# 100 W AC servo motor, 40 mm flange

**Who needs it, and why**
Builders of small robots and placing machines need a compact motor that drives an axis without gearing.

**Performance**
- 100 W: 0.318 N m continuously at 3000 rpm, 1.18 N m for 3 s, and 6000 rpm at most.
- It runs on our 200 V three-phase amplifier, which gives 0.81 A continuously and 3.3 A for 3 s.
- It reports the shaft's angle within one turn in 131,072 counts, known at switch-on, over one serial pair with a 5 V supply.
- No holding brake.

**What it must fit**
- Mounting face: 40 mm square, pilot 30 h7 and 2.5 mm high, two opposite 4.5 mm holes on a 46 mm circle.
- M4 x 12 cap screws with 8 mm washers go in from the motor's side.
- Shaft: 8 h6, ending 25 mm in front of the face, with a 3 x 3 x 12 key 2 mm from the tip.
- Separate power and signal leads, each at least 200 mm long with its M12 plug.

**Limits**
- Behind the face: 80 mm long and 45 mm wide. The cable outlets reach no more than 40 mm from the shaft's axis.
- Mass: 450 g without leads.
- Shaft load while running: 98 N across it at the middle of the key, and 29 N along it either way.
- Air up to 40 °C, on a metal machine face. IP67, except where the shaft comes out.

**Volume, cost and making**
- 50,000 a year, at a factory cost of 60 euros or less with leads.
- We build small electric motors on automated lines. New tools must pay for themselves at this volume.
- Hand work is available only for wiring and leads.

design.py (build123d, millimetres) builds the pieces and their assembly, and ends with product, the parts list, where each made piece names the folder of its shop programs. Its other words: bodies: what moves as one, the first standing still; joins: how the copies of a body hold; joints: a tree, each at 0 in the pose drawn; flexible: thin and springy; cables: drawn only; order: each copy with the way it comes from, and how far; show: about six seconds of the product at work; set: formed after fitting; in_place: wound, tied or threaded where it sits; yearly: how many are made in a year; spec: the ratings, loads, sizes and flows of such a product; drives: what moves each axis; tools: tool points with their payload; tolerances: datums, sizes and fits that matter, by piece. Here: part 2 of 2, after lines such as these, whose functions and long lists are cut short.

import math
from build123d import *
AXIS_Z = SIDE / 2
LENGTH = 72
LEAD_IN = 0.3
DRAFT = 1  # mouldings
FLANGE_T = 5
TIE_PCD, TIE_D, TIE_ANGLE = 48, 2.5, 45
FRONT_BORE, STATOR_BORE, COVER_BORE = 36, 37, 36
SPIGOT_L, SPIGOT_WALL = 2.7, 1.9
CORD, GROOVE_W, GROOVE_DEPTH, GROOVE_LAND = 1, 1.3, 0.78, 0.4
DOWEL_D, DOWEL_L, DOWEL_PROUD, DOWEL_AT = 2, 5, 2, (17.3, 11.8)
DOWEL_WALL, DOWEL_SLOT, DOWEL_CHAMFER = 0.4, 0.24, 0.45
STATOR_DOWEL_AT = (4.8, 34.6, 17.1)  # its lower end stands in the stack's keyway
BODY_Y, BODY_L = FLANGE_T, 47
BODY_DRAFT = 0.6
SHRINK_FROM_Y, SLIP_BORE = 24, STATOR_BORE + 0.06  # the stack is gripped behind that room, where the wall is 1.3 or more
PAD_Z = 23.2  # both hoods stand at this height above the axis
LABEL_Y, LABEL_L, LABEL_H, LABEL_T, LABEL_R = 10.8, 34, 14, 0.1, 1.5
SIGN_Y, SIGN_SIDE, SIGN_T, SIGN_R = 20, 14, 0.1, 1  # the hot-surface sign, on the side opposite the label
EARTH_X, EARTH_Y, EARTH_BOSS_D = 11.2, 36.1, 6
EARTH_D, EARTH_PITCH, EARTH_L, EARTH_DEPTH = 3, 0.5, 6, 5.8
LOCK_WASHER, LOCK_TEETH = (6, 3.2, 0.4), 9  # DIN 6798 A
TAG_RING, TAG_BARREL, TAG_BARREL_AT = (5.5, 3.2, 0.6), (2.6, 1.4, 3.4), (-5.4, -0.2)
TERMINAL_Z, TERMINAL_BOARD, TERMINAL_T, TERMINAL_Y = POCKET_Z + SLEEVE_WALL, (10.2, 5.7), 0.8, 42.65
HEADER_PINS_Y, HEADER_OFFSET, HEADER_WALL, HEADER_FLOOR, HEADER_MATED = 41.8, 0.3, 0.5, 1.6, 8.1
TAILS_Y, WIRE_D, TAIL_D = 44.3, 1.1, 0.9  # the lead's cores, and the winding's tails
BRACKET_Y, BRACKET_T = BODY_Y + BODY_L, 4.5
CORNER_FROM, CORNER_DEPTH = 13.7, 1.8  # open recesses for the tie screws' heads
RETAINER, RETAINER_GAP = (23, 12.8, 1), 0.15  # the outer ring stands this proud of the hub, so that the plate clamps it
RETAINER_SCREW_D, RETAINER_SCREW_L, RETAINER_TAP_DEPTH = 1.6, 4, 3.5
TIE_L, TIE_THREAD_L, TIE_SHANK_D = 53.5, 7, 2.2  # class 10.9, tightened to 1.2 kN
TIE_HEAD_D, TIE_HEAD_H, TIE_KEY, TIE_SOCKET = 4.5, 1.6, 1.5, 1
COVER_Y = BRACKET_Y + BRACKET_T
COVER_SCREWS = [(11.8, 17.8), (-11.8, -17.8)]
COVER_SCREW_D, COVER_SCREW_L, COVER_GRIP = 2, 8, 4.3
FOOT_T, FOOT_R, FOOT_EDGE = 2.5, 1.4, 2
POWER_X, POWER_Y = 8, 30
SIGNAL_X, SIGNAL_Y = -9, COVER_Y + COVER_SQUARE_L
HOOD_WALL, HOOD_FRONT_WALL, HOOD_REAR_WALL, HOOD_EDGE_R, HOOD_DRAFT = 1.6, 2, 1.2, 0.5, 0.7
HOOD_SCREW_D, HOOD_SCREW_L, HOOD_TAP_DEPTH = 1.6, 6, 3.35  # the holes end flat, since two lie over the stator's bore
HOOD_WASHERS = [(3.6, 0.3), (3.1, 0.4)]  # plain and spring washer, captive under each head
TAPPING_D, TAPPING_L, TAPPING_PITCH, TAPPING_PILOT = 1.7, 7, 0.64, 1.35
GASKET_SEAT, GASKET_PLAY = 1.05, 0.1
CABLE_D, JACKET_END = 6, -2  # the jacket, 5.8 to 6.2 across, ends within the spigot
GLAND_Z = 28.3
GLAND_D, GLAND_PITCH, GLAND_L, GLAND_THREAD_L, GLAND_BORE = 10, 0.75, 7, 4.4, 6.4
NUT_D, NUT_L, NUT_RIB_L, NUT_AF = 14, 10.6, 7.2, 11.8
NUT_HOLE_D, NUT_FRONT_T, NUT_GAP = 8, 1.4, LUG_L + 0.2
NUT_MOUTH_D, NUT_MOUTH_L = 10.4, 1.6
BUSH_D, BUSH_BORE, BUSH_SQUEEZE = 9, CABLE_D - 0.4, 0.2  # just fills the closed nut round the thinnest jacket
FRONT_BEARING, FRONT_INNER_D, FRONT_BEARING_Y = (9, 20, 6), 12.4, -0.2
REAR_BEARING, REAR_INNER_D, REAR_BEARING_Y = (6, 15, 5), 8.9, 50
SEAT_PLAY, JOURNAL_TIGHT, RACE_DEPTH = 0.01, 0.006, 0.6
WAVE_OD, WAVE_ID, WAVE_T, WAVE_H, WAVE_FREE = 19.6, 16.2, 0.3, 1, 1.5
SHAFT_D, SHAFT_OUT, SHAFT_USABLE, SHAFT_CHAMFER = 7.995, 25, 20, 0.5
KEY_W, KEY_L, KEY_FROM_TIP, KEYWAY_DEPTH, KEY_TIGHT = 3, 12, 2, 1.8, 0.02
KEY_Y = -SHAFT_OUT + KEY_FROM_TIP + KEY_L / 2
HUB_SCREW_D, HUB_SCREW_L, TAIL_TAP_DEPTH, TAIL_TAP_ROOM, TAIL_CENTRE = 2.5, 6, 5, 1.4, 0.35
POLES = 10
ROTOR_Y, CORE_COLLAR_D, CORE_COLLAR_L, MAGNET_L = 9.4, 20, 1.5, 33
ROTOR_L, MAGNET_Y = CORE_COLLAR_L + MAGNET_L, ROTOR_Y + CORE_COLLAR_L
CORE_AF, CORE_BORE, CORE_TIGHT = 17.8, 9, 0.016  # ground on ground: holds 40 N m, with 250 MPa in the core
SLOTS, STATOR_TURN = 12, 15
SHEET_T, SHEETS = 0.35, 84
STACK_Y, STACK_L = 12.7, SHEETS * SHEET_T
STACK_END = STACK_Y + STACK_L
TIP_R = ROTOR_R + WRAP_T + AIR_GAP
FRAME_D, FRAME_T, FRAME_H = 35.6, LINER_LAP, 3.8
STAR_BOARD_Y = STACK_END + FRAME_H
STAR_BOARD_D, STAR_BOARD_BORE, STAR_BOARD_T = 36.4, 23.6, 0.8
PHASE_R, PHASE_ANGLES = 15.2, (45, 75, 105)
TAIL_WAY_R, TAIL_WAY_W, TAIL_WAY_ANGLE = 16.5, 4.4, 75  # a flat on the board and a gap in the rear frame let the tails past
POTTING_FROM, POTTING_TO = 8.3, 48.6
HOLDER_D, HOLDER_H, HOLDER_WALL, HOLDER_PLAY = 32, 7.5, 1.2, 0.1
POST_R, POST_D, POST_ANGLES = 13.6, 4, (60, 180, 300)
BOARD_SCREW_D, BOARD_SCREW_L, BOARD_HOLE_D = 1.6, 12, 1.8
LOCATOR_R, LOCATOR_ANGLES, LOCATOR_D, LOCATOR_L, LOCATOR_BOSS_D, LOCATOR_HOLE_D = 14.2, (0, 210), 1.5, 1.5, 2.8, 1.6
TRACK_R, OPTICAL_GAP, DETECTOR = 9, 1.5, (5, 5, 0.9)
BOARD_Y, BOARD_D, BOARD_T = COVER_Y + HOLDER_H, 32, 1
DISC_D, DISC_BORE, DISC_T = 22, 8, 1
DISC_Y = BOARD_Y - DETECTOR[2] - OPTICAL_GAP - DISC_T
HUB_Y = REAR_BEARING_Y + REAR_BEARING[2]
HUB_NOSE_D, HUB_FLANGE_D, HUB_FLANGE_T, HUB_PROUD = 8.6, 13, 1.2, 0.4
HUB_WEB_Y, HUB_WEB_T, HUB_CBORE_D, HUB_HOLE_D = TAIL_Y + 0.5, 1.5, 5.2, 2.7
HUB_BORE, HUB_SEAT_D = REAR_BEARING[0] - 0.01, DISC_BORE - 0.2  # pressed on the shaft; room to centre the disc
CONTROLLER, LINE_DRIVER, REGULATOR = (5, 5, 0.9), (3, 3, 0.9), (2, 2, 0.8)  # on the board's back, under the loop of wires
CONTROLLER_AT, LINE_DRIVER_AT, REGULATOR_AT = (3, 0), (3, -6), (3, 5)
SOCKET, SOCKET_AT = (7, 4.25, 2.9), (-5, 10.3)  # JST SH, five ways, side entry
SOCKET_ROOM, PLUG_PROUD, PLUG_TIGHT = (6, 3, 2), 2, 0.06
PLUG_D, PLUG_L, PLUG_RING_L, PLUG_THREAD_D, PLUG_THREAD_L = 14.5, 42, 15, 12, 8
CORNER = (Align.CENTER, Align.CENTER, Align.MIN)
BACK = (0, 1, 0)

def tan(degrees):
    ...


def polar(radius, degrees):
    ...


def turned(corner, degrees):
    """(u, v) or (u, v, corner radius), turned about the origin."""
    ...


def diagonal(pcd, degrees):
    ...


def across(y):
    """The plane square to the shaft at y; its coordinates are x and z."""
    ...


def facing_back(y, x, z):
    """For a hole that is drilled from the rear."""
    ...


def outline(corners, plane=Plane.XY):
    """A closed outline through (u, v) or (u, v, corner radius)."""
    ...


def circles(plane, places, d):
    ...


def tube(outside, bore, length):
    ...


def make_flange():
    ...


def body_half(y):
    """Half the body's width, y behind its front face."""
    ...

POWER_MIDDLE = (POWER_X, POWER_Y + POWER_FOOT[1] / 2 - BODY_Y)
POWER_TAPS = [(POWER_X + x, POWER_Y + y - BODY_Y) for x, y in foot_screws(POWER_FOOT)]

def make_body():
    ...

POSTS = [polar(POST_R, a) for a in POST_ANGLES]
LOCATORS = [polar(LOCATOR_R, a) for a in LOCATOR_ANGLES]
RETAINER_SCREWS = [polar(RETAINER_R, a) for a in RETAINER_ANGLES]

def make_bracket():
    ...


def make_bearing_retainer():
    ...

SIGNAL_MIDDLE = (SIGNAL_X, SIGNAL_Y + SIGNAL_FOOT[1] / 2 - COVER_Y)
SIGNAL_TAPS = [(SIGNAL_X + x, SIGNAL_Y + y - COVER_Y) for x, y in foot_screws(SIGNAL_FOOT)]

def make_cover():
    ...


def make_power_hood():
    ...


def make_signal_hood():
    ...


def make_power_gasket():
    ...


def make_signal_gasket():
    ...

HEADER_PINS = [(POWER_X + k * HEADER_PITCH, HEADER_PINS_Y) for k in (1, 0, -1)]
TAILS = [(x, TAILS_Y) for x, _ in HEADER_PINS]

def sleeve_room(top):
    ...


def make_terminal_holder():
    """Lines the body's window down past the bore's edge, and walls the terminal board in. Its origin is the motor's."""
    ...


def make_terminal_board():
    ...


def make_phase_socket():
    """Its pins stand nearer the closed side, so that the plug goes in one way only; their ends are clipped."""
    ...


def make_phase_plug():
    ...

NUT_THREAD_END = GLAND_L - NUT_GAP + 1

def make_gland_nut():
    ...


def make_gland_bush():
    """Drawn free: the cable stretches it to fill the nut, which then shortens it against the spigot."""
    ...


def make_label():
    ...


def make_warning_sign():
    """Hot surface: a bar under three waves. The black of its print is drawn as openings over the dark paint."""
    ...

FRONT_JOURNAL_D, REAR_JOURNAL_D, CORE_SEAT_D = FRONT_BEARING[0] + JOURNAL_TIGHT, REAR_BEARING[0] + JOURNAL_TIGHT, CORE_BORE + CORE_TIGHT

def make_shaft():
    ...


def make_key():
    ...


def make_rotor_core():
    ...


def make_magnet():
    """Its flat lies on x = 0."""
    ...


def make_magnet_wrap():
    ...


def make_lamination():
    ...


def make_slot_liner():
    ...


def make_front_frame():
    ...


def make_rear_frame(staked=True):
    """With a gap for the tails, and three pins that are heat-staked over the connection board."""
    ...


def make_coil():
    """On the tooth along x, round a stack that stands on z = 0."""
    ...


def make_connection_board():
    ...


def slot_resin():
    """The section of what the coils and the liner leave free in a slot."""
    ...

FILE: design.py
def make_potting():
    """Resin, poured under vacuum round a mandrel: it fills the slots and the terminal holder, covers end turns and board, and bears on the body. Its origin is the motor's."""
    place = lambda y, way=1: Pos(0, y, 0) * Rot(-way * 90, 0, way * STATOR_TURN)
    front, rear, frame = FRONT_BORE / 2, STATOR_BORE / 2, FRAME_D / 2
    first, last = STACK_Y - FRAME_T, STACK_END + FRAME_T
    coil, lane = make_coil(), extrude(slot_resin(), amount=last - first)
    with BuildPart() as resin:
        revolve(outline([(0, POTTING_FROM), (front, POTTING_FROM), (front, STACK_Y), (frame, STACK_Y), (frame, first), (0, first)]), Axis.Y)
        revolve(outline([(0, POTTING_TO), (rear, POTTING_TO), (rear, STACK_END), (frame, STACK_END), (frame, last), (0, last)]), Axis.Y)
        add(sleeve_room(TERMINAL_Z) - extrude(circles(across(STACK_Y), [(0, 0)], 2 * rear - 0.2), amount=LENGTH, dir=BACK, mode=Mode.PRIVATE))
        add(place(STACK_Y, -1) * make_front_frame(), mode=Mode.SUBTRACT)
        add(place(STACK_END) * make_rear_frame(), mode=Mode.SUBTRACT)
        add(place(STAR_BOARD_Y) * make_connection_board(), mode=Mode.SUBTRACT)
        with Locations(place(STACK_Y)), PolarLocations(0, SLOTS):
            add(coil, mode=Mode.SUBTRACT)
        with Locations(place(first)), PolarLocations(0, SLOTS):
            add(lane)
        extrude(circles(across(POTTING_FROM), [(0, 0)], 2 * TIP_R), amount=POTTING_TO - POTTING_FROM, dir=BACK, mode=Mode.SUBTRACT)
        add(make_terminal_holder(), mode=Mode.SUBTRACT)
        add(Pos(POWER_X, HEADER_PINS_Y, TERMINAL_Z + TERMINAL_T) * make_phase_socket(), mode=Mode.SUBTRACT)
    return resin.part


# ---------------------------------------------------------------- encoder

def make_disc_hub():
    """Its nose clamps the rear bearing's inner ring."""
    bore, nose, rim, spigot_r = HUB_BORE / 2, HUB_NOSE_D / 2, HUB_FLANGE_D / 2, HUB_SEAT_D / 2
    face, web = DISC_Y - HUB_Y, HUB_WEB_Y - HUB_Y
    end, hole = face + DISC_T + HUB_PROUD, HUB_HOLE_D / 2
    with BuildPart() as hub:
        revolve(outline([(bore + LEAD_IN, 0), (nose, 0), (nose, face - HUB_FLANGE_T), (rim, face - HUB_FLANGE_T), (rim, face), (spigot_r, face), (spigot_r, end - LEAD_IN), (spigot_r - LEAD_IN, end),
                         (HUB_CBORE_D / 2, end), (HUB_CBORE_D / 2, web + HUB_WEB_T), (hole, web + HUB_WEB_T), (hole, web), (bore, web), (bore, LEAD_IN)]), Axis.Y)
    return hub.part


def make_code_disc():
    return tube(DISC_D, DISC_BORE, DISC_T)


def seen_from_behind(places):
    return [(x, -z) for x, z in places]


def make_encoder_holder():
    """A ring that walls the disc in and carries the board. Its foot is a pilot; one peg clocks it on the bracket, and two locate the board."""
    r, lean = HOLDER_D / 2, tan(DRAFT)
    inside = r - HOLDER_WALL
    with BuildPart() as holder:
        revolve(outline([(inside, 0), (r - LEAD_IN, 0), (r, LEAD_IN), (r, SPIGOT_L), (r - (HOLDER_H - SPIGOT_L) * lean, HOLDER_H), (inside - HOLDER_H * lean, HOLDER_H)], Plane.XZ), Axis.Z)
        for angles, radius, d in ((POST_ANGLES, POST_R, POST_D), (LOCATOR_ANGLES, LOCATOR_R, LOCATOR_BOSS_D)):
            for angle in angles:  # bosses run out of the wall
                boss = [(inside + 0.3, -d / 2), (inside + 0.3, d / 2), (radius - d / 2, d / 2, 0.45 * d), (radius - d / 2, -d / 2, 0.45 * d)]
                extrude(outline(boss, Plane.XY.offset(HOLDER_H)).rotate(Axis.Z, -angle), amount=-HOLDER_H, taper=DRAFT)
        with Locations(*POSTS):
            Cone(BOARD_HOLE_D / 2 + 0.08, BOARD_HOLE_D / 2, HOLDER_H, align=CORNER, mode=Mode.SUBTRACT)
        for places, z, way in ((LOCATORS, HOLDER_H, 1), (LOCATORS[:1], 0, -1)):
            extrude(circles(Plane.XY.offset(z), seen_from_behind(places), LOCATOR_D), amount=way * LOCATOR_L)
            chamfer(holder.faces().group_by(Axis.Z)[-1 if way > 0 else 0].edges(), LEAD_IN)
    return holder.part


def make_encoder_board():
    with BuildPart() as board:
        with BuildSketch():
            Circle(BOARD_D / 2)
            with Locations(*POSTS):
                Circle(BOARD_HOLE_D / 2, mode=Mode.SUBTRACT)
            with Locations(*seen_from_behind(LOCATORS)):
                Circle(LOCATOR_HOLE_D / 2, mode=Mode.SUBTRACT)
        extrude(amount=BOARD_T)
    return board.part


def chip(size):
    with BuildPart() as part:
        Box(*size, align=CORNER)
    return part.part


def make_detector():
    return chip(DETECTOR)


def make_controller():
    return chip(CONTROLLER)


def make_line_driver():
    return chip(LINE_DRIVER)


def make_regulator():
    return chip(REGULATOR)


def make_encoder_socket():
    """Its mouth faces -y."""
    with BuildPart() as socket:
        Box(*SOCKET, align=CORNER)
        with Locations((0, (SOCKET_ROOM[1] - SOCKET[1]) / 2, SOCKET[2] / 2 + 0.1)):  # off centre, so that the plug goes in one way only
            Box(*SOCKET_ROOM, mode=Mode.SUBTRACT)
    return socket.part


def make_encoder_plug():
    with BuildPart() as plug:
        with Locations((0, (SOCKET_ROOM[1] - SOCKET[1]) / 2, SOCKET[2] / 2 + 0.1)):
            Box(SOCKET_ROOM[0] + PLUG_TIGHT, *SOCKET_ROOM[1:])
        with Locations((0, -(SOCKET[1] + PLUG_PROUD) / 2, SOCKET[2] / 2 + 0.1)):
            Box(SOCKET[0], PLUG_PROUD, SOCKET[2] - 0.4)
    return plug.part


# ---------------------------------------------------------------- screws and standard parts

def make_tie_screw():
    r, shank, head = TIE_D / 2, TIE_SHANK_D / 2, TIE_HEAD_D / 2
    with BuildPart() as screw:
        revolve(outline([(0, -TIE_L), (r - 0.3, -TIE_L), (r, 0.3 - TIE_L), (r, TIE_THREAD_L - TIE_L), (shank, TIE_THREAD_L - TIE_L), (shank, 0, 0.15), (head, 0, 0.2), (head, TIE_HEAD_H, 0.6), (0, TIE_HEAD_H)], Plane.XZ), Axis.Z)
        with BuildSketch(Plane.XY.offset(TIE_HEAD_H)):
            RegularPolygon(TIE_KEY / 2, 6, major_radius=False)
        extrude(amount=-TIE_SOCKET, mode=Mode.SUBTRACT)
    return screw.part


def pan_screw(d, length, head_d, head_h):
    with BuildPart() as screw:
        revolve(outline([(0, -length), (d / 2 - 0.2, -length), (d / 2, 0.2 - length), (d / 2, 0), (head_d / 2, 0), (head_d / 2, head_h, 0.55 * head_h), (0, head_h)], Plane.XZ), Axis.Z)
        with BuildSketch(Plane.XY.offset(head_h)):
            Rectangle(d, d / 4)
            Rectangle(d / 4, d)
        extrude(amount=-0.6 * head_h, mode=Mode.SUBTRACT)
    return screw.part


def washered_screw(d, length):
    """Its origin is under the plain washer."""
    high = sum(t for _, t in HOOD_WASHERS)
    with BuildPart() as screw:
        for k, (outside, t) in enumerate(HOOD_WASHERS):
            with Locations((0, 0, k * HOOD_WASHERS[0][1])):
                Cylinder(outside / 2, t, align=CORNER)
        with Locations((0, 0, high)):
            add(pan_screw(d, length, 3.2, 1.3))
    return screw.part


def make_hood_screw():
    return washered_screw(HOOD_SCREW_D, HOOD_SCREW_L)


def make_tapping_screw():
    return washered_screw(TAPPING_D, TAPPING_L)


def make_retainer_screw():
    return pan_screw(RETAINER_SCREW_D, RETAINER_SCREW_L, 3.2, 1.3)


def make_board_screw():
    return pan_screw(BOARD_SCREW_D, BOARD_SCREW_L, 3.2, 1.3)


def make_earth_screw():
    return pan_screw(EARTH_D, EARTH_L, 5.6, 2.4)


def cap_screw(d, length, head_d, key):
    with BuildPart() as screw:
        revolve(outline([(0, -length), (d / 2 - 0.25, -length), (d / 2, 0.25 - length), (d / 2, 0), (head_d / 2, 0), (head_d / 2, d, 0.2), (0, d)], Plane.XZ), Axis.Z)
        with BuildSketch(Plane.XY.offset(d)):
            RegularPolygon(key / 2, 6, major_radius=False)
        extrude(amount=-d / 2, mode=Mode.SUBTRACT)
    return screw.part


def make_cover_screw():
    return cap_screw(COVER_SCREW_D, COVER_SCREW_L, 3.8, 1.5)


def make_hub_screw():
    return cap_screw(HUB_SCREW_D, HUB_SCREW_L, 4.5, 2)


def make_dowel():
    """Drawn as its hole closes it."""
    with BuildPart() as pin:
        Cylinder(DOWEL_D / 2, DOWEL_L, align=CORNER)
        chamfer(pin.edges().filter_by(GeomType.CIRCLE), DOWEL_CHAMFER, DOWEL_WALL / 2)
        Hole(DOWEL_D / 2 - DOWEL_WALL)
        with Locations((DOWEL_D / 2, 0)):
            Box(DOWEL_D, DOWEL_SLOT, DOWEL_L, align=CORNER, mode=Mode.SUBTRACT)
    return pin.part


def make_earth_tag():
    """A ring with its crimp barrel across the tongue."""
    (x, y), (outside, bore, length) = TAG_BARREL_AT, TAG_BARREL
    with BuildPart() as tag:
        add(tube(*TAG_RING))
        extrude(outline([(x, y + 0.2), (-TAG_RING[1] / 2 - 0.3, y + 0.2), (-TAG_RING[1] / 2 - 0.3, 1.8), (x, 1.8)]), amount=TAG_RING[2])
        with Locations(facing_back(y, x, outside / 2 + 0.05)):
            add(tube(outside, bore, length))
    return tag.part


def make_lock_washer():
    """Its teeth are drawn pressed flat."""
    outside, bore, thickness = LOCK_WASHER
    with BuildPart() as washer:
        with BuildSketch():
            Circle(outside / 2)
            Circle(bore / 2, mode=Mode.SUBTRACT)
            with PolarLocations(outside / 2, LOCK_TEETH):
                Rectangle(1.6, 0.3, rotation=20, mode=Mode.SUBTRACT)
        extrude(amount=thickness)
    return washer.part


def outer_ring(bearing, inner_d):
    """With its balls and both shields."""
    r, w, track = bearing[1] / 2, bearing[2], (bearing[0] + bearing[1]) / 4
    race, shield = 2 * track - inner_d / 2, inner_d / 2 + 0.2
    with BuildPart() as ring:
        revolve(outline([(shield, 0.3), (race, 0.3), (race, 0), (r, 0, 0.2), (r, w, 0.2), (race, w), (race, w - 0.3), (shield, w - 0.3),
                         (shield, w - 0.6), (race, w - 0.6), (race, 0.6), (shield, 0.6)], Plane.XZ), Axis.Z)
        with Locations((0, 0, w / 2)), PolarLocations(track, 9, 20):
            Sphere(track - inner_d / 2 + RACE_DEPTH - 0.02)
    return ring.part


def inner_ring(bearing, inner_d):
    track = (bearing[0] + bearing[1]) / 4
    with BuildPart() as ring:
        add(tube(inner_d, bearing[0], bearing[2]))
        with Locations((0, 0, bearing[2] / 2)):
            Torus(track, track - inner_d / 2 + RACE_DEPTH, mode=Mode.SUBTRACT)
    return ring.part


def make_front_outer_ring():
    return outer_ring(FRONT_BEARING, FRONT_INNER_D)


def make_front_inner_ring():
    return inner_ring(FRONT_BEARING, FRONT_INNER_D)


def make_rear_outer_ring():
    return outer_ring(REAR_BEARING, REAR_INNER_D)


def make_rear_inner_ring():
    return inner_ring(REAR_BEARING, REAR_INNER_D)


def make_wave_washer():
    """Drawn free; the bearing presses it down to its working height."""
    wave = (WAVE_FREE - WAVE_T) / 2
    rim = lambda d: Edge.make_spline([(*polar(d / 2, a), wave + wave * math.cos(math.radians(3 * a))) for a in range(0, 360, 10)], periodic=True)
    with BuildPart() as washer:
        extrude(Face.make_surface_from_curves(rim(WAVE_ID), rim(WAVE_OD)), amount=WAVE_T, dir=(0, 0, 1))
    return washer.part


def o_ring(bore):
    with BuildPart() as ring:
        Torus((bore - CORD) / 2, CORD / 2)
    return ring.part


def make_end_seal():
    return o_ring(FRONT_BORE)


def make_bracket_seal():
    return o_ring(STATOR_BORE)


def plug_body(pins):
    """The cable enters at z = 0; the keyed cup with its pins is at the far end."""
    r, grip, cup = PLUG_D / 2 - 0.3, PLUG_L - PLUG_RING_L, 5
    with BuildPart() as plug:
        revolve(outline([(0, 8), (CABLE_D / 2, 8), (CABLE_D / 2, 0), (4.2, 0), (5.2, 9), (r, 13, 2), (r, grip, 0.6), (cup, grip), (cup, PLUG_L), (cup - 0.7, PLUG_L), (cup - 0.7, PLUG_L - 9), (0, PLUG_L - 9)], Plane.XZ), Axis.Z)
        with Locations((0, 0, PLUG_L - 9)):
            with Locations(*pins):
                Cylinder(0.5, 7.5, align=CORNER)
            with Locations((0, cup - 0.8)):
                Box(1.2, 1, 9, align=CORNER)
    return plug.part


def make_power_plug():
    return plug_body([polar(2.75, a) for a in range(45, 360, 90)])


def make_signal_plug():
    return plug_body([(0, 0), *[polar(2.5, a) for a in range(45, 360, 90)]])


def make_plug_ring():
    with BuildPart() as ring:
        with BuildSketch():
            Circle(PLUG_D / 2)
            with PolarLocations(PLUG_D / 2, 24, 7.5):
                Rectangle(0.7, 0.7, mode=Mode.SUBTRACT)
        extrude(amount=PLUG_RING_L - PLUG_THREAD_L)
        Cylinder(PLUG_THREAD_D / 2, PLUG_RING_L, align=CORNER)
        Hole(5.05)
    return ring.part


# ---------------------------------------------------------------- assembly

def station(y, x=0.0, z=0.0):
    return Pos(x, y, AXIS_Z + z)


def rearward(y, x=0.0, z=0.0):
    """The piece's z points to the rear."""
    return station(y, x, z) * Rot(-90, 0, 0)


def forward(y, x=0.0, z=0.0):
    """The piece's z points the way of the shaft."""
    return station(y, x, z) * Rot(90, 0, 0)


def round_the_axis(count):
    return [Rot(0, 0, k * 360 / count) for k in range(count)]


def in_stator(y, way=1):
    """The stator is turned so that a slot lies under the window; way = -1 faces the shaft end."""
    return (rearward(y) if way > 0 else forward(y)) * Rot(0, 0, way * STATOR_TURN)


POWER_LEAD = [(9, 12.5, 47.2), (14.5, 7.4, 44.5), (23.5, 4.3, 39.9), (32.5, 8, 28.5), (39.4, 18, 15), (41.5, 30, 7), (41.3, 45.5, 4.3), (32.3, 63, 3.3), (15.6, 80, 3.1), (4.4, 94, 3.2), (-1, 110, 3.3), (-7, 123, 3.6), (-18, 131, 5.6)]
SIGNAL_LEAD = [(-7.8, 41, 49), (-3.5, 29, 52.5), (3.8, 18.5, 55.5), (12, 14, 52.6), (19.5, 13, 45.5), (23.8, 15.5, 36), (25, 23, 23), (25, 32, 9.5), (24.4, 41.5, 3.6), (22.8, 54, 3.4), (17.9, 67.3, 3.1), (9, 78.3, 3.1),
               (-4.5, 92.5, 3.2), (-16.2, 108.2, 3.4), (-27, 114, 4.8), (-38, 108.5, 6.6)]
POWER_PLUG_AT, SIGNAL_PLUG_AT = ((-26.5, 138.5), 40), ((-39.5, 98), 193)  # where the cable enters, and the heading from +y


def on_floor(plug):
    (x, y), heading = plug
    return Pos(x, y, PLUG_D / 2) * Rot(0, 0, heading) * Rot(-90, 0, 0)


if __name__ == "__main__":
    lamination, liner, coil, magnet = make_lamination(), make_slot_liner(), make_coil(), make_magnet()
    nut, bush, seal, plug_ring = make_gland_nut(), make_gland_bush(), make_end_seal(), make_plug_ring()
    tie_screw, hood_screw, tapping_screw, board_screw, cover_screw = make_tie_screw(), make_hood_screw(), make_tapping_screw(), make_board_screw(), make_cover_screw()
    seal_y = GROOVE_LAND + GROOVE_W / 2
    glands = [(forward(POWER_Y - NUT_GAP, POWER_X, GLAND_Z), 45), (forward(SIGNAL_Y - NUT_GAP, SIGNAL_X, GLAND_Z), 25)]
    label_y = LABEL_Y + LABEL_L / 2
    dowel, retainer_screw = make_dowel(), make_retainer_screw()
    header_place = station(HEADER_PINS_Y, POWER_X, TERMINAL_Z + TERMINAL_T)
    socket_place = rearward(BOARD_Y + BOARD_T, *SOCKET_AT) * Rot(0, 0, 180)
    ring_place = Pos(0, 0, PLUG_L - PLUG_RING_L)
    assembly = Compound(children=[
        station(BODY_Y) * make_body(),  # Body-1
        station(0) * make_flange(),  # Flange-1
        station(BRACKET_Y) * make_bracket(),  # Rear bracket-1
        station(COVER_Y) * make_cover(),  # Encoder cover-1
        *[rearward(COVER_Y - CORNER_DEPTH, x, z) * tie_screw for x, z in diagonal(TIE_PCD, TIE_ANGLE)],  # Tie screw
        *[rearward(COVER_Y + COVER_GRIP, x, z) * cover_screw for x, z in COVER_SCREWS],  # Cover screw
        *[rearward(y + seal_y) * seal for y in (FLANGE_T, COVER_Y)],  # End seal
        rearward(BRACKET_Y - seal_y) * make_bracket_seal(),  # Bracket seal-1
        station(label_y, body_half(label_y - BODY_Y)) * Rot(0, 0, -BODY_DRAFT) * Plane.YZ.location * make_label(),  # Label-1
        station(SIGN_Y, -body_half(SIGN_Y - BODY_Y)) * Rot(0, 0, 180 + BODY_DRAFT) * Plane.YZ.location * make_warning_sign(),  # Warning sign-1
        rearward(BODY_Y - DOWEL_PROUD, *DOWEL_AT) * dowel,  # Dowel-1
        forward(BRACKET_Y + DOWEL_PROUD, *DOWEL_AT) * dowel,  # Dowel-2
        station(STATOR_DOWEL_AT[1], STATOR_DOWEL_AT[0], STATOR_DOWEL_AT[2]) * dowel,  # Dowel-3
        *[in_stator(STACK_Y + k * SHEET_T) * lamination for k in range(SHEETS)],  # Stator lamination
        *[in_stator(STACK_Y) * turn * liner for turn in round_the_axis(SLOTS)],  # Slot liner
        in_stator(STACK_Y, -1) * make_front_frame(),  # Front frame-1
        in_stator(STACK_END) * make_rear_frame(),  # Rear frame-1
        *[in_stator(STACK_Y) * turn * coil for turn in round_the_axis(SLOTS)],  # Coil
        station(0) * make_potting(),  # Potting-1
        in_stator(STAR_BOARD_Y) * make_connection_board(),  # Connection board-1
        station(0) * make_shaft(),  # Shaft-1
        station(KEY_Y, z=SHAFT_D / 2 - KEYWAY_DEPTH) * Rot(0, 0, 90) * make_key(),  # Key-1
        rearward(ROTOR_Y) * make_rotor_core(),  # Rotor core-1
        *[rearward(MAGNET_Y) * turn * Pos(CORE_AF / 2, 0) * magnet for turn in round_the_axis(POLES)],  # Magnet
        rearward(MAGNET_Y) * make_magnet_wrap(),  # Magnet wrap-1
        rearward(FRONT_BEARING_Y - WAVE_H) * make_wave_washer(),  # Wave washer-1
        rearward(FRONT_BEARING_Y) * make_front_outer_ring(),  # Front bearing outer ring-1
        rearward(FRONT_BEARING_Y) * make_front_inner_ring(),  # Front bearing inner ring-1
        rearward(REAR_BEARING_Y) * make_rear_outer_ring(),  # Rear bearing outer ring-1
        rearward(REAR_BEARING_Y) * make_rear_inner_ring(),  # Rear bearing inner ring-1
        forward(REAR_BEARING_Y) * make_bearing_retainer(),  # Bearing retainer-1
        *[forward(REAR_BEARING_Y - RETAINER[2], x, z) * retainer_screw for x, z in RETAINER_SCREWS],  # Retainer screw
        station(HUB_Y) * make_disc_hub(),  # Disc hub-1
        rearward(DISC_Y) * make_code_disc(),  # Code disc-1
        rearward(HUB_WEB_Y + HUB_WEB_T) * make_hub_screw(),  # Hub screw-1
        rearward(COVER_Y) * make_encoder_holder(),  # Encoder holder-1
        rearward(BOARD_Y) * make_encoder_board(),  # Encoder board-1
        forward(BOARD_Y, TRACK_R) * make_detector(),  # Detector-1
        rearward(BOARD_Y + BOARD_T, *CONTROLLER_AT) * make_controller(),  # Controller-1
        rearward(BOARD_Y + BOARD_T, *LINE_DRIVER_AT) * make_line_driver(),  # Line driver-1
        rearward(BOARD_Y + BOARD_T, *REGULATOR_AT) * make_regulator(),  # Regulator-1
        socket_place * make_encoder_socket(),  # Board socket-1
        socket_place * make_encoder_plug(),  # Board plug-1
        *[rearward(BOARD_Y + BOARD_T, x, z) * board_screw for x, z in POSTS],  # Board screw
        station(0) * make_terminal_holder(),  # Terminal holder-1
        station(TERMINAL_Y, POWER_X, TERMINAL_Z) * make_terminal_board(),  # Terminal board-1
        header_place * make_phase_socket(),  # Phase socket-1
        header_place * make_phase_plug(),  # Phase plug-1
        station(EARTH_Y, EARTH_X, PAD_Z) * make_lock_washer(),  # Lock washer-1
        station(EARTH_Y, EARTH_X, PAD_Z + LOCK_WASHER[2]) * make_earth_tag(),  # Earth tag-1
        station(EARTH_Y, EARTH_X, PAD_Z + LOCK_WASHER[2] + TAG_RING[2]) * make_earth_screw(),  # Earth screw-1
        station(BODY_Y + POWER_MIDDLE[1], POWER_X, PAD_Z - GASKET_SEAT) * make_power_gasket(),  # Power gasket-1
        station(COVER_Y + SIGNAL_MIDDLE[1], SIGNAL_X, PAD_Z - GASKET_SEAT) * make_signal_gasket(),  # Signal gasket-1
        station(POWER_Y, POWER_X, PAD_Z) * make_power_hood(),  # Power hood-1
        station(SIGNAL_Y, SIGNAL_X, PAD_Z) * make_signal_hood(),  # Signal hood-1
        *[station(BODY_Y + y, x, PAD_Z + FOOT_T) * hood_screw for x, y in POWER_TAPS],  # Power hood screw
        *[station(COVER_Y + y, x, PAD_Z + FOOT_T) * tapping_screw for x, y in SIGNAL_TAPS],  # Signal hood screw
        *[place * Pos(0, 0, GLAND_L - NUT_GAP - BUSH_SQUEEZE) * bush for place, _ in glands],  # Gland bush
        *[place * Rot(0, 0, turn) * nut for place, turn in glands],  # Gland nut
        on_floor(POWER_PLUG_AT) * make_power_plug(),  # Power plug-1
        on_floor(POWER_PLUG_AT) * ring_place * plug_ring,  # Power plug ring-1
        on_floor(SIGNAL_PLUG_AT) * make_signal_plug(),  # Signal plug-1
        on_floor(SIGNAL_PLUG_AT) * ring_place * plug_ring,  # Signal plug ring-1
    ])


def copies(name, count):
    return [f"{name}-{k + 1}" for k in range(count)]


def cable(d, finish, points, start, end):
    """A cable through the points, which leaves along start and arrives along end."""
    chords = [Vector(b) - Vector(a) for a, b in zip(points, points[1:])]
    ways = [start, *[a / a.length ** 2 + b / b.length ** 2 for a, b in zip(chords, chords[1:])], end]
    return {"d": d, "finish": finish, "through": [["frame", [round(v, 2) for v in p], [round(v, 3) for v in Vector(w).normalized()]] for p, w in zip(points, ways)]}


def lead(x, y, route, plug):
    """From inside its hood, through the gland, to its plug."""
    place = on_floor(plug)
    gland = [(x, y + JACKET_END, AXIS_Z + GLAND_Z), (x, y - GLAND_L, AXIS_Z + GLAND_Z), (x, y - NUT_L - 1, AXIS_Z + GLAND_Z)]
    end = [tuple((place * Pos(0, 0, z)).position) for z in (-1, 3, 7.9)]
    return cable(CABLE_D, "#3a4142 rubber", gland + route + end, (0, -1, 0), Plane(place).z_dir)


def wire(d, finish, points, start, end):
    """Its points count from the shaft's axis."""
    return cable(d, finish, [(x, y, AXIS_Z + z) for x, y, z in points], start, end)


def phase_core(k, finish):
    """From the jacket's end, over the earth screw and down into the phase plug."""
    aside, (x, y), top = 1 - k, HEADER_PINS[k], TERMINAL_Z + TERMINAL_T + HEADER_MATED
    points = [(POWER_X + 1.3 * aside, POWER_Y + JACKET_END, GLAND_Z + 0.8), (POWER_X + 1.5 * aside, POWER_Y + 3, GLAND_Z + 1.7), (POWER_X + 2.2 * aside, y - 3.2, top + 2.9), (x, y - 0.9, top + 2.1), (x, y, top)]
    return wire(WIRE_D, finish, points, BACK, (0, 0, -1))


def phase_tail(k, finish):
    """From the terminal board, down the holder, past the connection board's flat and over its back to its hole; it lies in the resin."""
    aside, way, lying = 1 - k, TAIL_WAY_ANGLE - STATOR_TURN, STAR_BOARD_Y + STAR_BOARD_T + 0.75
    past = lambda r, y: (lambda x, z: (x, y, z))(*turned((r, -1.1 * aside), way))
    x, z = polar(PHASE_R, PHASE_ANGLES[k] - STATOR_TURN)
    over = [(lambda u, w: (u, lying + 0.35, w))(*polar(PHASE_R + 1, way - 16 * aside))] if aside else []
    points = [(*TAILS[k], TERMINAL_Z), past(18.9, TAILS_Y + 0.1), past(17.2, STAR_BOARD_Y - 0.5), past(16.9, lying - 0.2), *over, (x, lying, z)]
    return wire(TAIL_D, finish, points, (0, 0, -1), Vector(points[-1]) - Vector(points[-2]) - BACK)


def earth_wire():
    x, y, z = EARTH_X + TAG_BARREL_AT[0], EARTH_Y + TAG_BARREL_AT[1], PAD_Z + LOCK_WASHER[2] + TAG_BARREL[0] / 2 + 0.05
    return wire(WIRE_D, "#7fb03a plastic", [(POWER_X - 0.6, POWER_Y + JACKET_END, GLAND_Z - 1.2), (x + 1, POWER_Y + 3, z + 1.4), (x, y, z), (x, y + 2, z)], BACK, BACK)


# x, y, z, and how far the row of five wires has turned
SLACK_LOOP = [(-9, 67.5, 25.6, 0), (-8.7, 68.5, 22, 0), (-8.2, 68.8, 17, 5), (-5.6, 69.2, 10.7, 35), (0, 69.3, 4.5, 40),
              (4.6, 69.1, -2, 20), (5, 68.8, -7, -22), (0.2, 68.4, -10.2, -90), (-4.6, 67.9, -7, -155), (-5.1, 67.2, -1, -180)]


def signal_wire(k, finish):
    """From the lead's end, down the cover's window, and round a loop over the board into the plug."""
    aside, y = k - 2, BOARD_Y + BOARD_T + SOCKET[2] / 2 + 0.1
    loop = [(x + polar(0.9 * aside, turn)[0], v, z + polar(0.9 * aside, turn)[1]) for x, v, z, turn in SLACK_LOOP]
    points = [(SIGNAL_X + 0.9 * aside, SIGNAL_Y + JACKET_END, GLAND_Z), (SIGNAL_X + 0.9 * aside, SIGNAL_Y + HOOD_FRONT_WALL, GLAND_Z), *loop, (SOCKET_AT[0] - aside, y, SOCKET_AT[1] - SOCKET[1] / 2 - PLUG_PROUD)]
    return wire(0.7, finish, points, BACK, (0, 0, 1))


def put(names, way, travel):
    return {"put": names if isinstance(names, list) else [names], "from": way, "travel": travel}


REAR, FRONT, ABOVE = [0, 1, 0], [0, -1, 0], [0, 0, 1]
LAMINATIONS, LINERS, COILS, MAGNETS = copies("Stator lamination", SHEETS), copies("Slot liner", SLOTS), copies("Coil", SLOTS), copies("Magnet", POLES)
GRIPPED = LAMINATIONS[math.ceil((SHRINK_FROM_Y - STACK_Y) / SHEET_T):]
UNDER_WASHERS = sum(t for _, t in HOOD_WASHERS)
THREAD_LOCKED = [("Hub screw", 1, "Shaft-1"), ("Tie screw", 2, "Flange-1"), ("Retainer screw", 3, "Rear bracket-1"), ("Board screw", 3, "Rear bracket-1"), ("Cover screw", 2, "Rear bracket-1"), ("Power hood screw", 4, "Body-1")]
HOUSING_PLASTIC = {"material": "PBT-GF30 V0", "finish": "#3b4242 plastic"}
FRONT_BEARING_UNIT = {"bought": "deep groove ball bearing 699 ZZ, 9 x 20 x 6", "material": "bearing steel 100Cr6", "finish": "bright steel"}
POWER_PLUG_UNIT = {"bought": "circular cable plug M12 S, 3 pins and earth, 630 V, 12 A, moulded on"}
SIGNAL_PLUG_UNIT = {"bought": "circular cable plug M12 A, 5 pins, shielded, 60 V, 4 A, moulded on"}
HOOD_THREAD = [{"male": True, "d": GLAND_D, "pitch": GLAND_PITCH, "from": [0, -GLAND_L, GLAND_Z - PAD_Z], "to": [0, GLAND_THREAD_L - GLAND_L, GLAND_Z - PAD_Z]}]

product = {
    "name": "AC servo motor, 100 W, 40 mm flange",
    "yearly": 50000,
    "pieces": {
        "Body": {"folder": "body", "material": "aluminium A380", "finish": "#2c3333 paint"},
        "Flange": {"folder": "flange", "material": "aluminium A380", "finish": "aluminium",
                   "threads": [{"male": False, "d": TIE_D, "pitch": 0.45, "from": [x, 0, z], "to": [x, FLANGE_T, z]} for x, z in diagonal(TIE_PCD, TIE_ANGLE)]},
        "Rear bracket": {"folder": "rear_bracket", "material": "aluminium A380", "finish": "aluminium"},
        "Encoder cover": {"folder": "encoder_cover", **HOUSING_PLASTIC},
        "Power hood": {"folder": "power_hood", **HOUSING_PLASTIC, "threads": HOOD_THREAD},
        "Signal hood": {"folder": "signal_hood", **HOUSING_PLASTIC, "threads": HOOD_THREAD},
        "Gland nut": {"folder": "gland_nut", **HOUSING_PLASTIC, "threads": [{"male": False, "d": GLAND_D, "pitch": GLAND_PITCH, "from": [0, 0, NUT_MOUTH_L], "to": [0, 0, NUT_THREAD_END]}]},
        "Gland bush": {"folder": "gland_bush", "material": "rubber NBR", "finish": "#4a5152 rubber"},
        "Power gasket": {"folder": "power_gasket", "material": "rubber NBR", "finish": "black rubber"},
        "Signal gasket": {"folder": "signal_gasket", "material": "rubber NBR", "finish": "black rubber"},
        "Terminal holder": {"folder": "terminal_holder", "material": "PPS-GF40", "finish": "#d8cdb0 plastic"},
        "Terminal board": {"folder": "terminal_board", "material": "FR4", "finish": "green"},
        "Bearing retainer": {"folder": "bearing_retainer", "material": "galvanised steel DX51D", "finish": "zinc steel"},
        "Label": {"folder": "label", "material": "PET", "finish": "#c4cbcb plastic", "flexible": True},
        "Warning sign": {"bought": "warning sign ISO 7010 W017, hot surface, self-adhesive film, 14 mm triangle, rated 120 C", "material": "PET", "finish": "#f2c21b plastic", "grams": 0.01, "flexible": True},
        "Tie screw": {"folder": "tie_screw", "material": "bolt steel 23MnB4", "finish": "blackened steel",
                      "threads": [{"male": True, "d": TIE_D, "pitch": 0.45, "from": [0, 0, -TIE_L], "to": [0, 0, TIE_THREAD_L - TIE_L]}]},

        "Stator lamination": {"folder": "stator_lamination", "material": "electrical steel M270-35A", "finish": "grey steel"},
        "Front frame": {"folder": "front_frame", "material": "PPS-GF40", "finish": "#d8cdb0 plastic"},
        "Rear frame": {"folder": "rear_frame", "material": "PPS-GF40", "finish": "#d8cdb0 plastic", "set": True},
        "Connection board": {"folder": "connection_board", "material": "FR4", "finish": "green"},
        "Shaft": {"folder": "shaft", "material": "steel C45", "finish": "bright steel"},
        "Rotor core": {"folder": "rotor_core", "material": "sintered steel", "finish": "grey steel"},
        "Disc hub": {"folder": "disc_hub", "material": "aluminium 6061-T6", "finish": "aluminium"},
        "Encoder holder": {"folder": "encoder_holder", "material": "PPS-GF40", "finish": "black plastic"},
        "Encoder board": {"folder": "encoder_board", "material": "FR4", "finish": "green"},
        # Wire, film, resin and tape are bought by the reel or tin; the maker winds, creases and pours them
        "Coil": {"bought": "enamelled copper winding wire 0.23 mm, class F, 75 turns, 2.4 ohm", "material": "copper", "finish": "copper", "grams": 2.25},
        "Slot liner": {"bought": "slot insulation film, PEN polyester 0.2 mm, class F, slit 33 wide", "material": "PEN plastic", "finish": "#eee9d8 plastic", "grams": 0.19, "flexible": True},
        "Potting": {"bought": "heat-conducting epoxy potting resin, two-part, class F", "material": "epoxy resin", "finish": "#8a5a22 plastic", "grams": 9},
        # Magnets and code disc come from specialists, who make them to the maker's sizes
        "Magnet": {"bought": "neodymium magnet N42SH, crowned segment 33 x 5.6 x 2.3", "material": "NdFeB", "finish": "nickel", "grams": 2.95},
        "Magnet wrap": {"bought": "glass fibre banding tape with epoxy, 0.15 mm", "material": "glass fibre", "finish": "#d9cf9a plastic", "grams": 0.7},
        "Key": {"bought": "parallel key DIN6885 A 3 x 3 x 12, steel C45", "material": "steel C45", "finish": "grey steel", "grams": 0.8},
        "Front bearing outer ring": {**FRONT_BEARING_UNIT, "grams": 5.8},
        "Front bearing inner ring": {**FRONT_BEARING_UNIT, "grams": 2.4},
        "Rear bearing outer ring": {"bought": "BEARING 696"},
        "Rear bearing inner ring": {"bought": "BEARING 696"},
        "Wave washer": {"bought": "wave spring washer for bearing 699, 19.6 x 16.2 x 0.3, 1.5 high, 35 N at 1 mm", "material": "spring steel", "finish": "bright steel", "grams": 0.23, "flexible": True},
        "Dowel": {"bought": "slotted spring pin ISO 8752 2 x 5, heavy duty, 2.82 kN", "material": "spring steel", "finish": "oiled spring steel", "grams": 0.07, "flexible": True},
        "End seal": {"bought": "ORING 34x1"},
        "Bracket seal": {"bought": "ORING 35x1"},
        "Code disc": {"bought": "reflective encoder code disc, chrome on glass, 22 x 8 x 1, 256 lines and a pseudo-random absolute track", "material": "glass", "finish": "clear", "grams": 0.8},
        "Detector": {"bought": "reflective absolute encoder chip with its own LED, 17 bits over SPI, optical QFN-32 5 x 5, 3.3 V", "material": "epoxy resin", "finish": "black plastic", "grams": 0.06},
        "Controller": {"bought": "microcontroller with SPI and serial port, QFN-32 5 x 5, 3.3 V, rated 125 C", "material": "epoxy resin", "finish": "black plastic", "grams": 0.06},
        "Line driver": {"bought": "RS-485 transceiver, half duplex, DFN-8 3 x 3, 3.3 V, rated 125 C", "material": "epoxy resin", "finish": "black plastic", "grams": 0.02},
        "Regulator": {"bought": "linear voltage regulator 5 V to 3.3 V, 0.2 A, DFN-6 2 x 2, rated 125 C", "material": "epoxy resin", "finish": "black plastic", "grams": 0.01},
        # The plugs inside run as hot as the body, so they are of the 105 C grade
        "Board socket": {"bought": "board connector socket, JST SH pattern, 5 ways, side entry, 50 V, 1 A, rated 105 C", "material": "PA6", "finish": "white plastic", "grams": 0.12},
        "Board plug": {"bought": "crimp connector plug, JST SH pattern, 5 ways, keyed, 50 V, 1 A, rated 105 C", "material": "PBT-GF30", "finish": "white plastic", "grams": 0.08},
        "Phase socket": {"bought": "board connector socket, JST EH pattern, 3 ways, top entry, 250 V, 3 A continuous, rated 105 C", "material": "PA6", "finish": "white plastic", "grams": 0.25},
        "Phase plug": {"bought": "crimp connector plug, JST EH pattern, 3 ways, keyed, 250 V, 3 A continuous, rated 105 C", "material": "PA6", "finish": "white plastic", "grams": 0.25},
        "Earth tag": {"bought": "crimp ring terminal M3, flag type, 0.25 to 1 mm2", "material": "copper, tinned", "finish": "tinned", "grams": 0.26},
        "Lock washer": {"bought": "serrated lock washer DIN 6798 A, M3", "material": "spring steel", "finish": "zinc steel", "grams": 0.06},
        "Earth screw": {"bought": "ISO7045 M3x6"},
        "Retainer screw": {"bought": "ISO7045 M1.6x4"},
        "Hub screw": {"bought": "ISO4762 M2.5x6"},
        "Board screw": {"bought": "ISO7045 M1.6x12"},
        "Cover screw": {"bought": "ISO4762 M2x8", "finish": "blackened steel"},
        "Power hood screw": {"bought": "pan head screw M1.6 x 6 with captive spring and plain washers", "material": "steel", "finish": "blackened steel", "grams": 0.19,
                             "threads": [{"male": True, "d": HOOD_SCREW_D, "pitch": 0.35, "from": [0, 0, 0], "to": [0, 0, UNDER_WASHERS - HOOD_SCREW_L]}]},
        "Signal hood screw": {"bought": "thread-forming pan head screw for plastics 1.7 x 7, blunt end, with captive spring and plain washers", "material": "steel", "finish": "blackened steel", "grams": 0.2,
                              "threads": [{"male": True, "d": TAPPING_D, "pitch": -TAPPING_PITCH, "from": [0, 0, 0], "to": [0, 0, UNDER_WASHERS - TAPPING_L]}]},
        "Power plug": {**POWER_PLUG_UNIT, "material": "TPU", "finish": "black plastic", "grams": 5},
        "Power plug ring": {**POWER_PLUG_UNIT, "material": "brass, nickel plated", "finish": "nickel", "grams": 6.5},
        "Signal plug": {**SIGNAL_PLUG_UNIT, "material": "TPU", "finish": "black plastic", "grams": 5},
        "Signal plug ring": {**SIGNAL_PLUG_UNIT, "material": "brass, nickel plated", "finish": "nickel", "grams": 6.5},
    },
    "bodies": {
        "frame": ["Body-1"],
        "rotor": ["Shaft-1", "Key-1", "Rotor core-1", *MAGNETS, "Magnet wrap-1", "Front bearing inner ring-1", "Rear bearing inner ring-1", "Disc hub-1", "Code disc-1", "Hub screw-1"],
    },
    "joins": [
        *[[a, b, "glue"] for a, b in zip(LAMINATIONS, LAMINATIONS[1:])],  # bonding varnish
        *[[sheet, "Body-1", "press"] for sheet in GRIPPED],  # shrunk in
        *[[dowel, "Body-1", "press"] for dowel in copies("Dowel", 3)],
        *[[coil, "Connection board-1", "solder"] for coil in COILS],
        *[[potted, "Potting-1", "glue"] for potted in (*COILS, *LINERS, "Front frame-1", "Rear frame-1", "Connection board-1", "Body-1", "Terminal holder-1", "Terminal board-1")],
        ["Rear frame-1", "Connection board-1", "stake"],
        ["Rotor core-1", "Shaft-1", "press"],
        *[[magnet, "Rotor core-1", "glue"] for magnet in MAGNETS],
        *[["Magnet wrap-1", magnet, "glue"] for magnet in MAGNETS],
        ["Key-1", "Shaft-1", "press"],
        ["Front bearing inner ring-1", "Shaft-1", "press"],
        ["Rear bearing inner ring-1", "Shaft-1", "press"],
        ["Disc hub-1", "Shaft-1", "press"],
        ["Code disc-1", "Disc hub-1", "glue"],
        *[[screw, tapped, "glue"] for name, count, tapped in THREAD_LOCKED for screw in copies(name, count)],  # thread lock that a driver breaks
        ["Detector-1", "Encoder board-1", "solder"],
        *[[part, "Encoder board-1", "solder"] for part in ("Controller-1", "Line driver-1", "Regulator-1")],
        ["Board socket-1", "Encoder board-1", "solder"],
        ["Phase socket-1", "Terminal board-1", "solder"],
        *[[f"{name} plug-1", f"{name} socket-1", "press"] for name in ("Board", "Phase")],  # friction locks that fingers undo
        ["Label-1", "Body-1", "glue"],
        ["Warning sign-1", "Body-1", "glue"],
    ],
    "joints": [{"name": "shaft", "type": "hinge", "on": "frame", "moves": "rotor", "at": [0, 0, AXIS_Z], "axis": FRONT}],
    # 4 x 75 turns a phase give 0.415 N m/A and 9.6 ohm: 0.318 N m at 0.77 A up to 3000 rpm, 1.18 N m within 3.3 A with the teeth saturating, and 150 V at 6000 rpm.
    "drives": [{"joint": "shaft", "by": ["Coil-1", "Magnet-1"], "rated": 0.318, "peak": 1.18, "speed": 36000, "brake": False}],
    "tools": [{"on": "Shaft-1", "at": [0, KEY_Y, AXIS_Z], "payload_kg": 10}],  # no payload, but the rated 98 N of radial load
    # Rails, both from the amplifier, which stands in a cabinet with the stop circuit and safe torque off, and limits and fuses the current:
    # - U, V, W, 200 V PWM, 0.81 A rated and 3.3 A for 3 s: power plug, red, white and black cores, phase plug and socket, terminal board, three tails, connection board, twelve coils in star.
    # - Earth: power plug, green and yellow core, crimped ring, and a serrated washer on the body's milled and masked boss.
    # - 5 V, 0.1 A, with the RS-485 pair and the shield: signal plug, signal lead, a loop of slack that lets the cover come off, board plug and encoder board, whose regulator feeds detector, controller and line driver with 3.3 V.
    "cables": [
        lead(POWER_X, POWER_Y, POWER_LEAD, POWER_PLUG_AT),
        lead(SIGNAL_X, SIGNAL_Y, SIGNAL_LEAD, SIGNAL_PLUG_AT),
        *[run(k, f"{colour} plastic") for k, colour in enumerate(("red", "white", "black")) for run in (phase_core, phase_tail)],
        earth_wire(),
        *[signal_wire(k, f"{colour} plastic") for k, colour in enumerate(("red", "black", "brown", "blue", "grey"))],
    ],
    # Each lead comes as a finished harness: nut, bush and hood go on before its contacts are crimped. The small plugs pass the gaskets, and the board plug the cover's window.
    # The tails come soldered to the terminal board; they go down the holder with it, and are soldered to the connection board from the open rear.
    "order": [
        put("Body-1", ABOVE, 60),
        put("Dowel-3", ABOVE, 8),
        {"group": "stator", "steps": [
            *[put(sheet, REAR, 5) for sheet in LAMINATIONS],
            put("Front frame-1", FRONT, 5),
            put("Rear frame-1", REAR, 5),
            put(LINERS, REAR, 40),
            {"put": COILS, "in_place": "wound"},
            put("Connection board-1", REAR, 5),
        ]},
        put("@stator", REAR, 50),
        put("Terminal holder-1", ABOVE, 15),
        {"group": "terminal", "steps": [put("Terminal board-1", ABOVE, 5), put("Phase socket-1", ABOVE, 5)]},
        put("@terminal", ABOVE, 10),
        {"put": ["Potting-1"], "in_place": "poured"},
        put("Dowel-1", FRONT, 6),
        put("Dowel-2", REAR, 6),
        {"group": "front end", "steps": [put("Flange-1", FRONT, 10), put("End seal-1", REAR, 5), put("Wave washer-1", REAR, 10)]},
        put("@front end", FRONT, 10),
        {"group": "rotor", "steps": [
            put("Shaft-1", REAR, 10),
            put("Rotor core-1", REAR, 55),
            *[put(magnet, [round(v, 3) for v in (polar(1, -k * 360 / POLES)[0], 0, polar(1, -k * 360 / POLES)[1])], 5) for k, magnet in enumerate(MAGNETS)],
            {"put": ["Magnet wrap-1"], "in_place": "wound"},
            put(["Front bearing inner ring-1", "Front bearing outer ring-1"], FRONT, 35),
        ]},
        put("@rotor", REAR, 85),
        {"group": "rear end", "steps": [
            put("Rear bracket-1", REAR, 10),
            put(["Rear bearing inner ring-1", "Rear bearing outer ring-1"], FRONT, 10),
            put("Bearing retainer-1", FRONT, 5),
            put(copies("Retainer screw", 3), FRONT, 6),
            put("Bracket seal-1", FRONT, 6),
            put("End seal-2", REAR, 5),
        ]},
        put("@rear end", REAR, 15),
        put(copies("Tie screw", 2), REAR, 60),
        put("Disc hub-1", REAR, 10),
        put("Hub screw-1", REAR, 15),
        put("Code disc-1", REAR, 5),  # pushed true under a camera while the shaft turns, then cured by UV light
        put("Encoder holder-1", REAR, 10),
        {"group": "board", "steps": [put("Encoder board-1", REAR, 5), put("Detector-1", FRONT, 5), put(["Controller-1", "Line driver-1", "Regulator-1"], REAR, 5), put("Board socket-1", REAR, 5)]},
        put("@board", REAR, 10),
        put(copies("Board screw", 3), REAR, 15),  # the angle to the poles is then taught to the controller
        {"group": "signal outlet", "steps": [put("Signal hood-1", ABOVE, 10), put("Gland bush-2", FRONT, 10), put("Gland nut-2", FRONT, 15)]},
        {"group": "cover with lead", "steps": [
            put("Encoder cover-1", REAR, 20),
            put("Signal gasket-1", ABOVE, 5),
            put("@signal outlet", ABOVE, 20),
            put(copies("Signal hood screw", 4), ABOVE, 20),
        ]},
        {"put": ["Board plug-1"], "path": [[0, 0, -3.5], [0, 10, 0]]},  # it hangs out of the cover on its loop
        put("@cover with lead", REAR, 25),
        put(copies("Cover screw", 2), REAR, 25),
        put("Power gasket-1", ABOVE, 15),
        put("Lock washer-1", ABOVE, 10),
        put("Earth tag-1", ABOVE, 10),  # the hood is slid back along the lead meanwhile, and its nut is tightened last
        put("Earth screw-1", ABOVE, 10),
        put("Phase plug-1", ABOVE, 10),
        {"group": "power outlet", "steps": [put("Power hood-1", ABOVE, 10), put("Gland bush-1", FRONT, 10), put("Gland nut-1", FRONT, 15)]},
        put("@power outlet", ABOVE, 20),
        put(copies("Power hood screw", 4), ABOVE, 20),
        put(["Power plug-1", "Power plug ring-1"], ABOVE, 20),
        put(["Signal plug-1", "Signal plug ring-1"], ABOVE, 20),
        put("Key-1", ABOVE, 5),
        put("Label-1", [1, 0, 0], 5),
        put("Warning sign-1", [-1, 0, 0], 5),
    ],
    "show": [{"move": {"shaft": 90}, "seconds": 1}, {"move": {"shaft": 180}, "seconds": 1}, {"move": {"shaft": -180}, "seconds": 1.5}, {"move": {"shaft": 1080}, "seconds": 2.5, "steady": True}],
    # The core's press fit alone carries the torque: seat and bore are ground to bands that lie evenly about their sizes.
    "tolerances": {"Shaft": {"features": [{"at": [0, ROTOR_Y + ROTOR_L / 2, CORE_SEAT_D / 2], "size": "js6"}]},
                   "Rotor core": {"features": [{"at": [CORE_BORE / 2, 0, ROTOR_L / 2], "size": "JS6"}]}},
    # IP67 holds everywhere but at the shaft's passage, which has no lip seal
    "spec": {"grams": 390, "volts": 200, "watts": 100, "ip": 67, "mates": [["Flange-1", "PCD 46"]],
             "loads": [{"on": "Shaft-1", "newtons": 98, "way": [0, 0, -1], "at": [0, KEY_Y, AXIS_Z]}, {"on": "Shaft-1", "newtons": 29, "way": FRONT, "at": [0, KEY_Y, AXIS_Z]},
                       {"joint": "shaft", "newton_metres": 1.18}]},
}
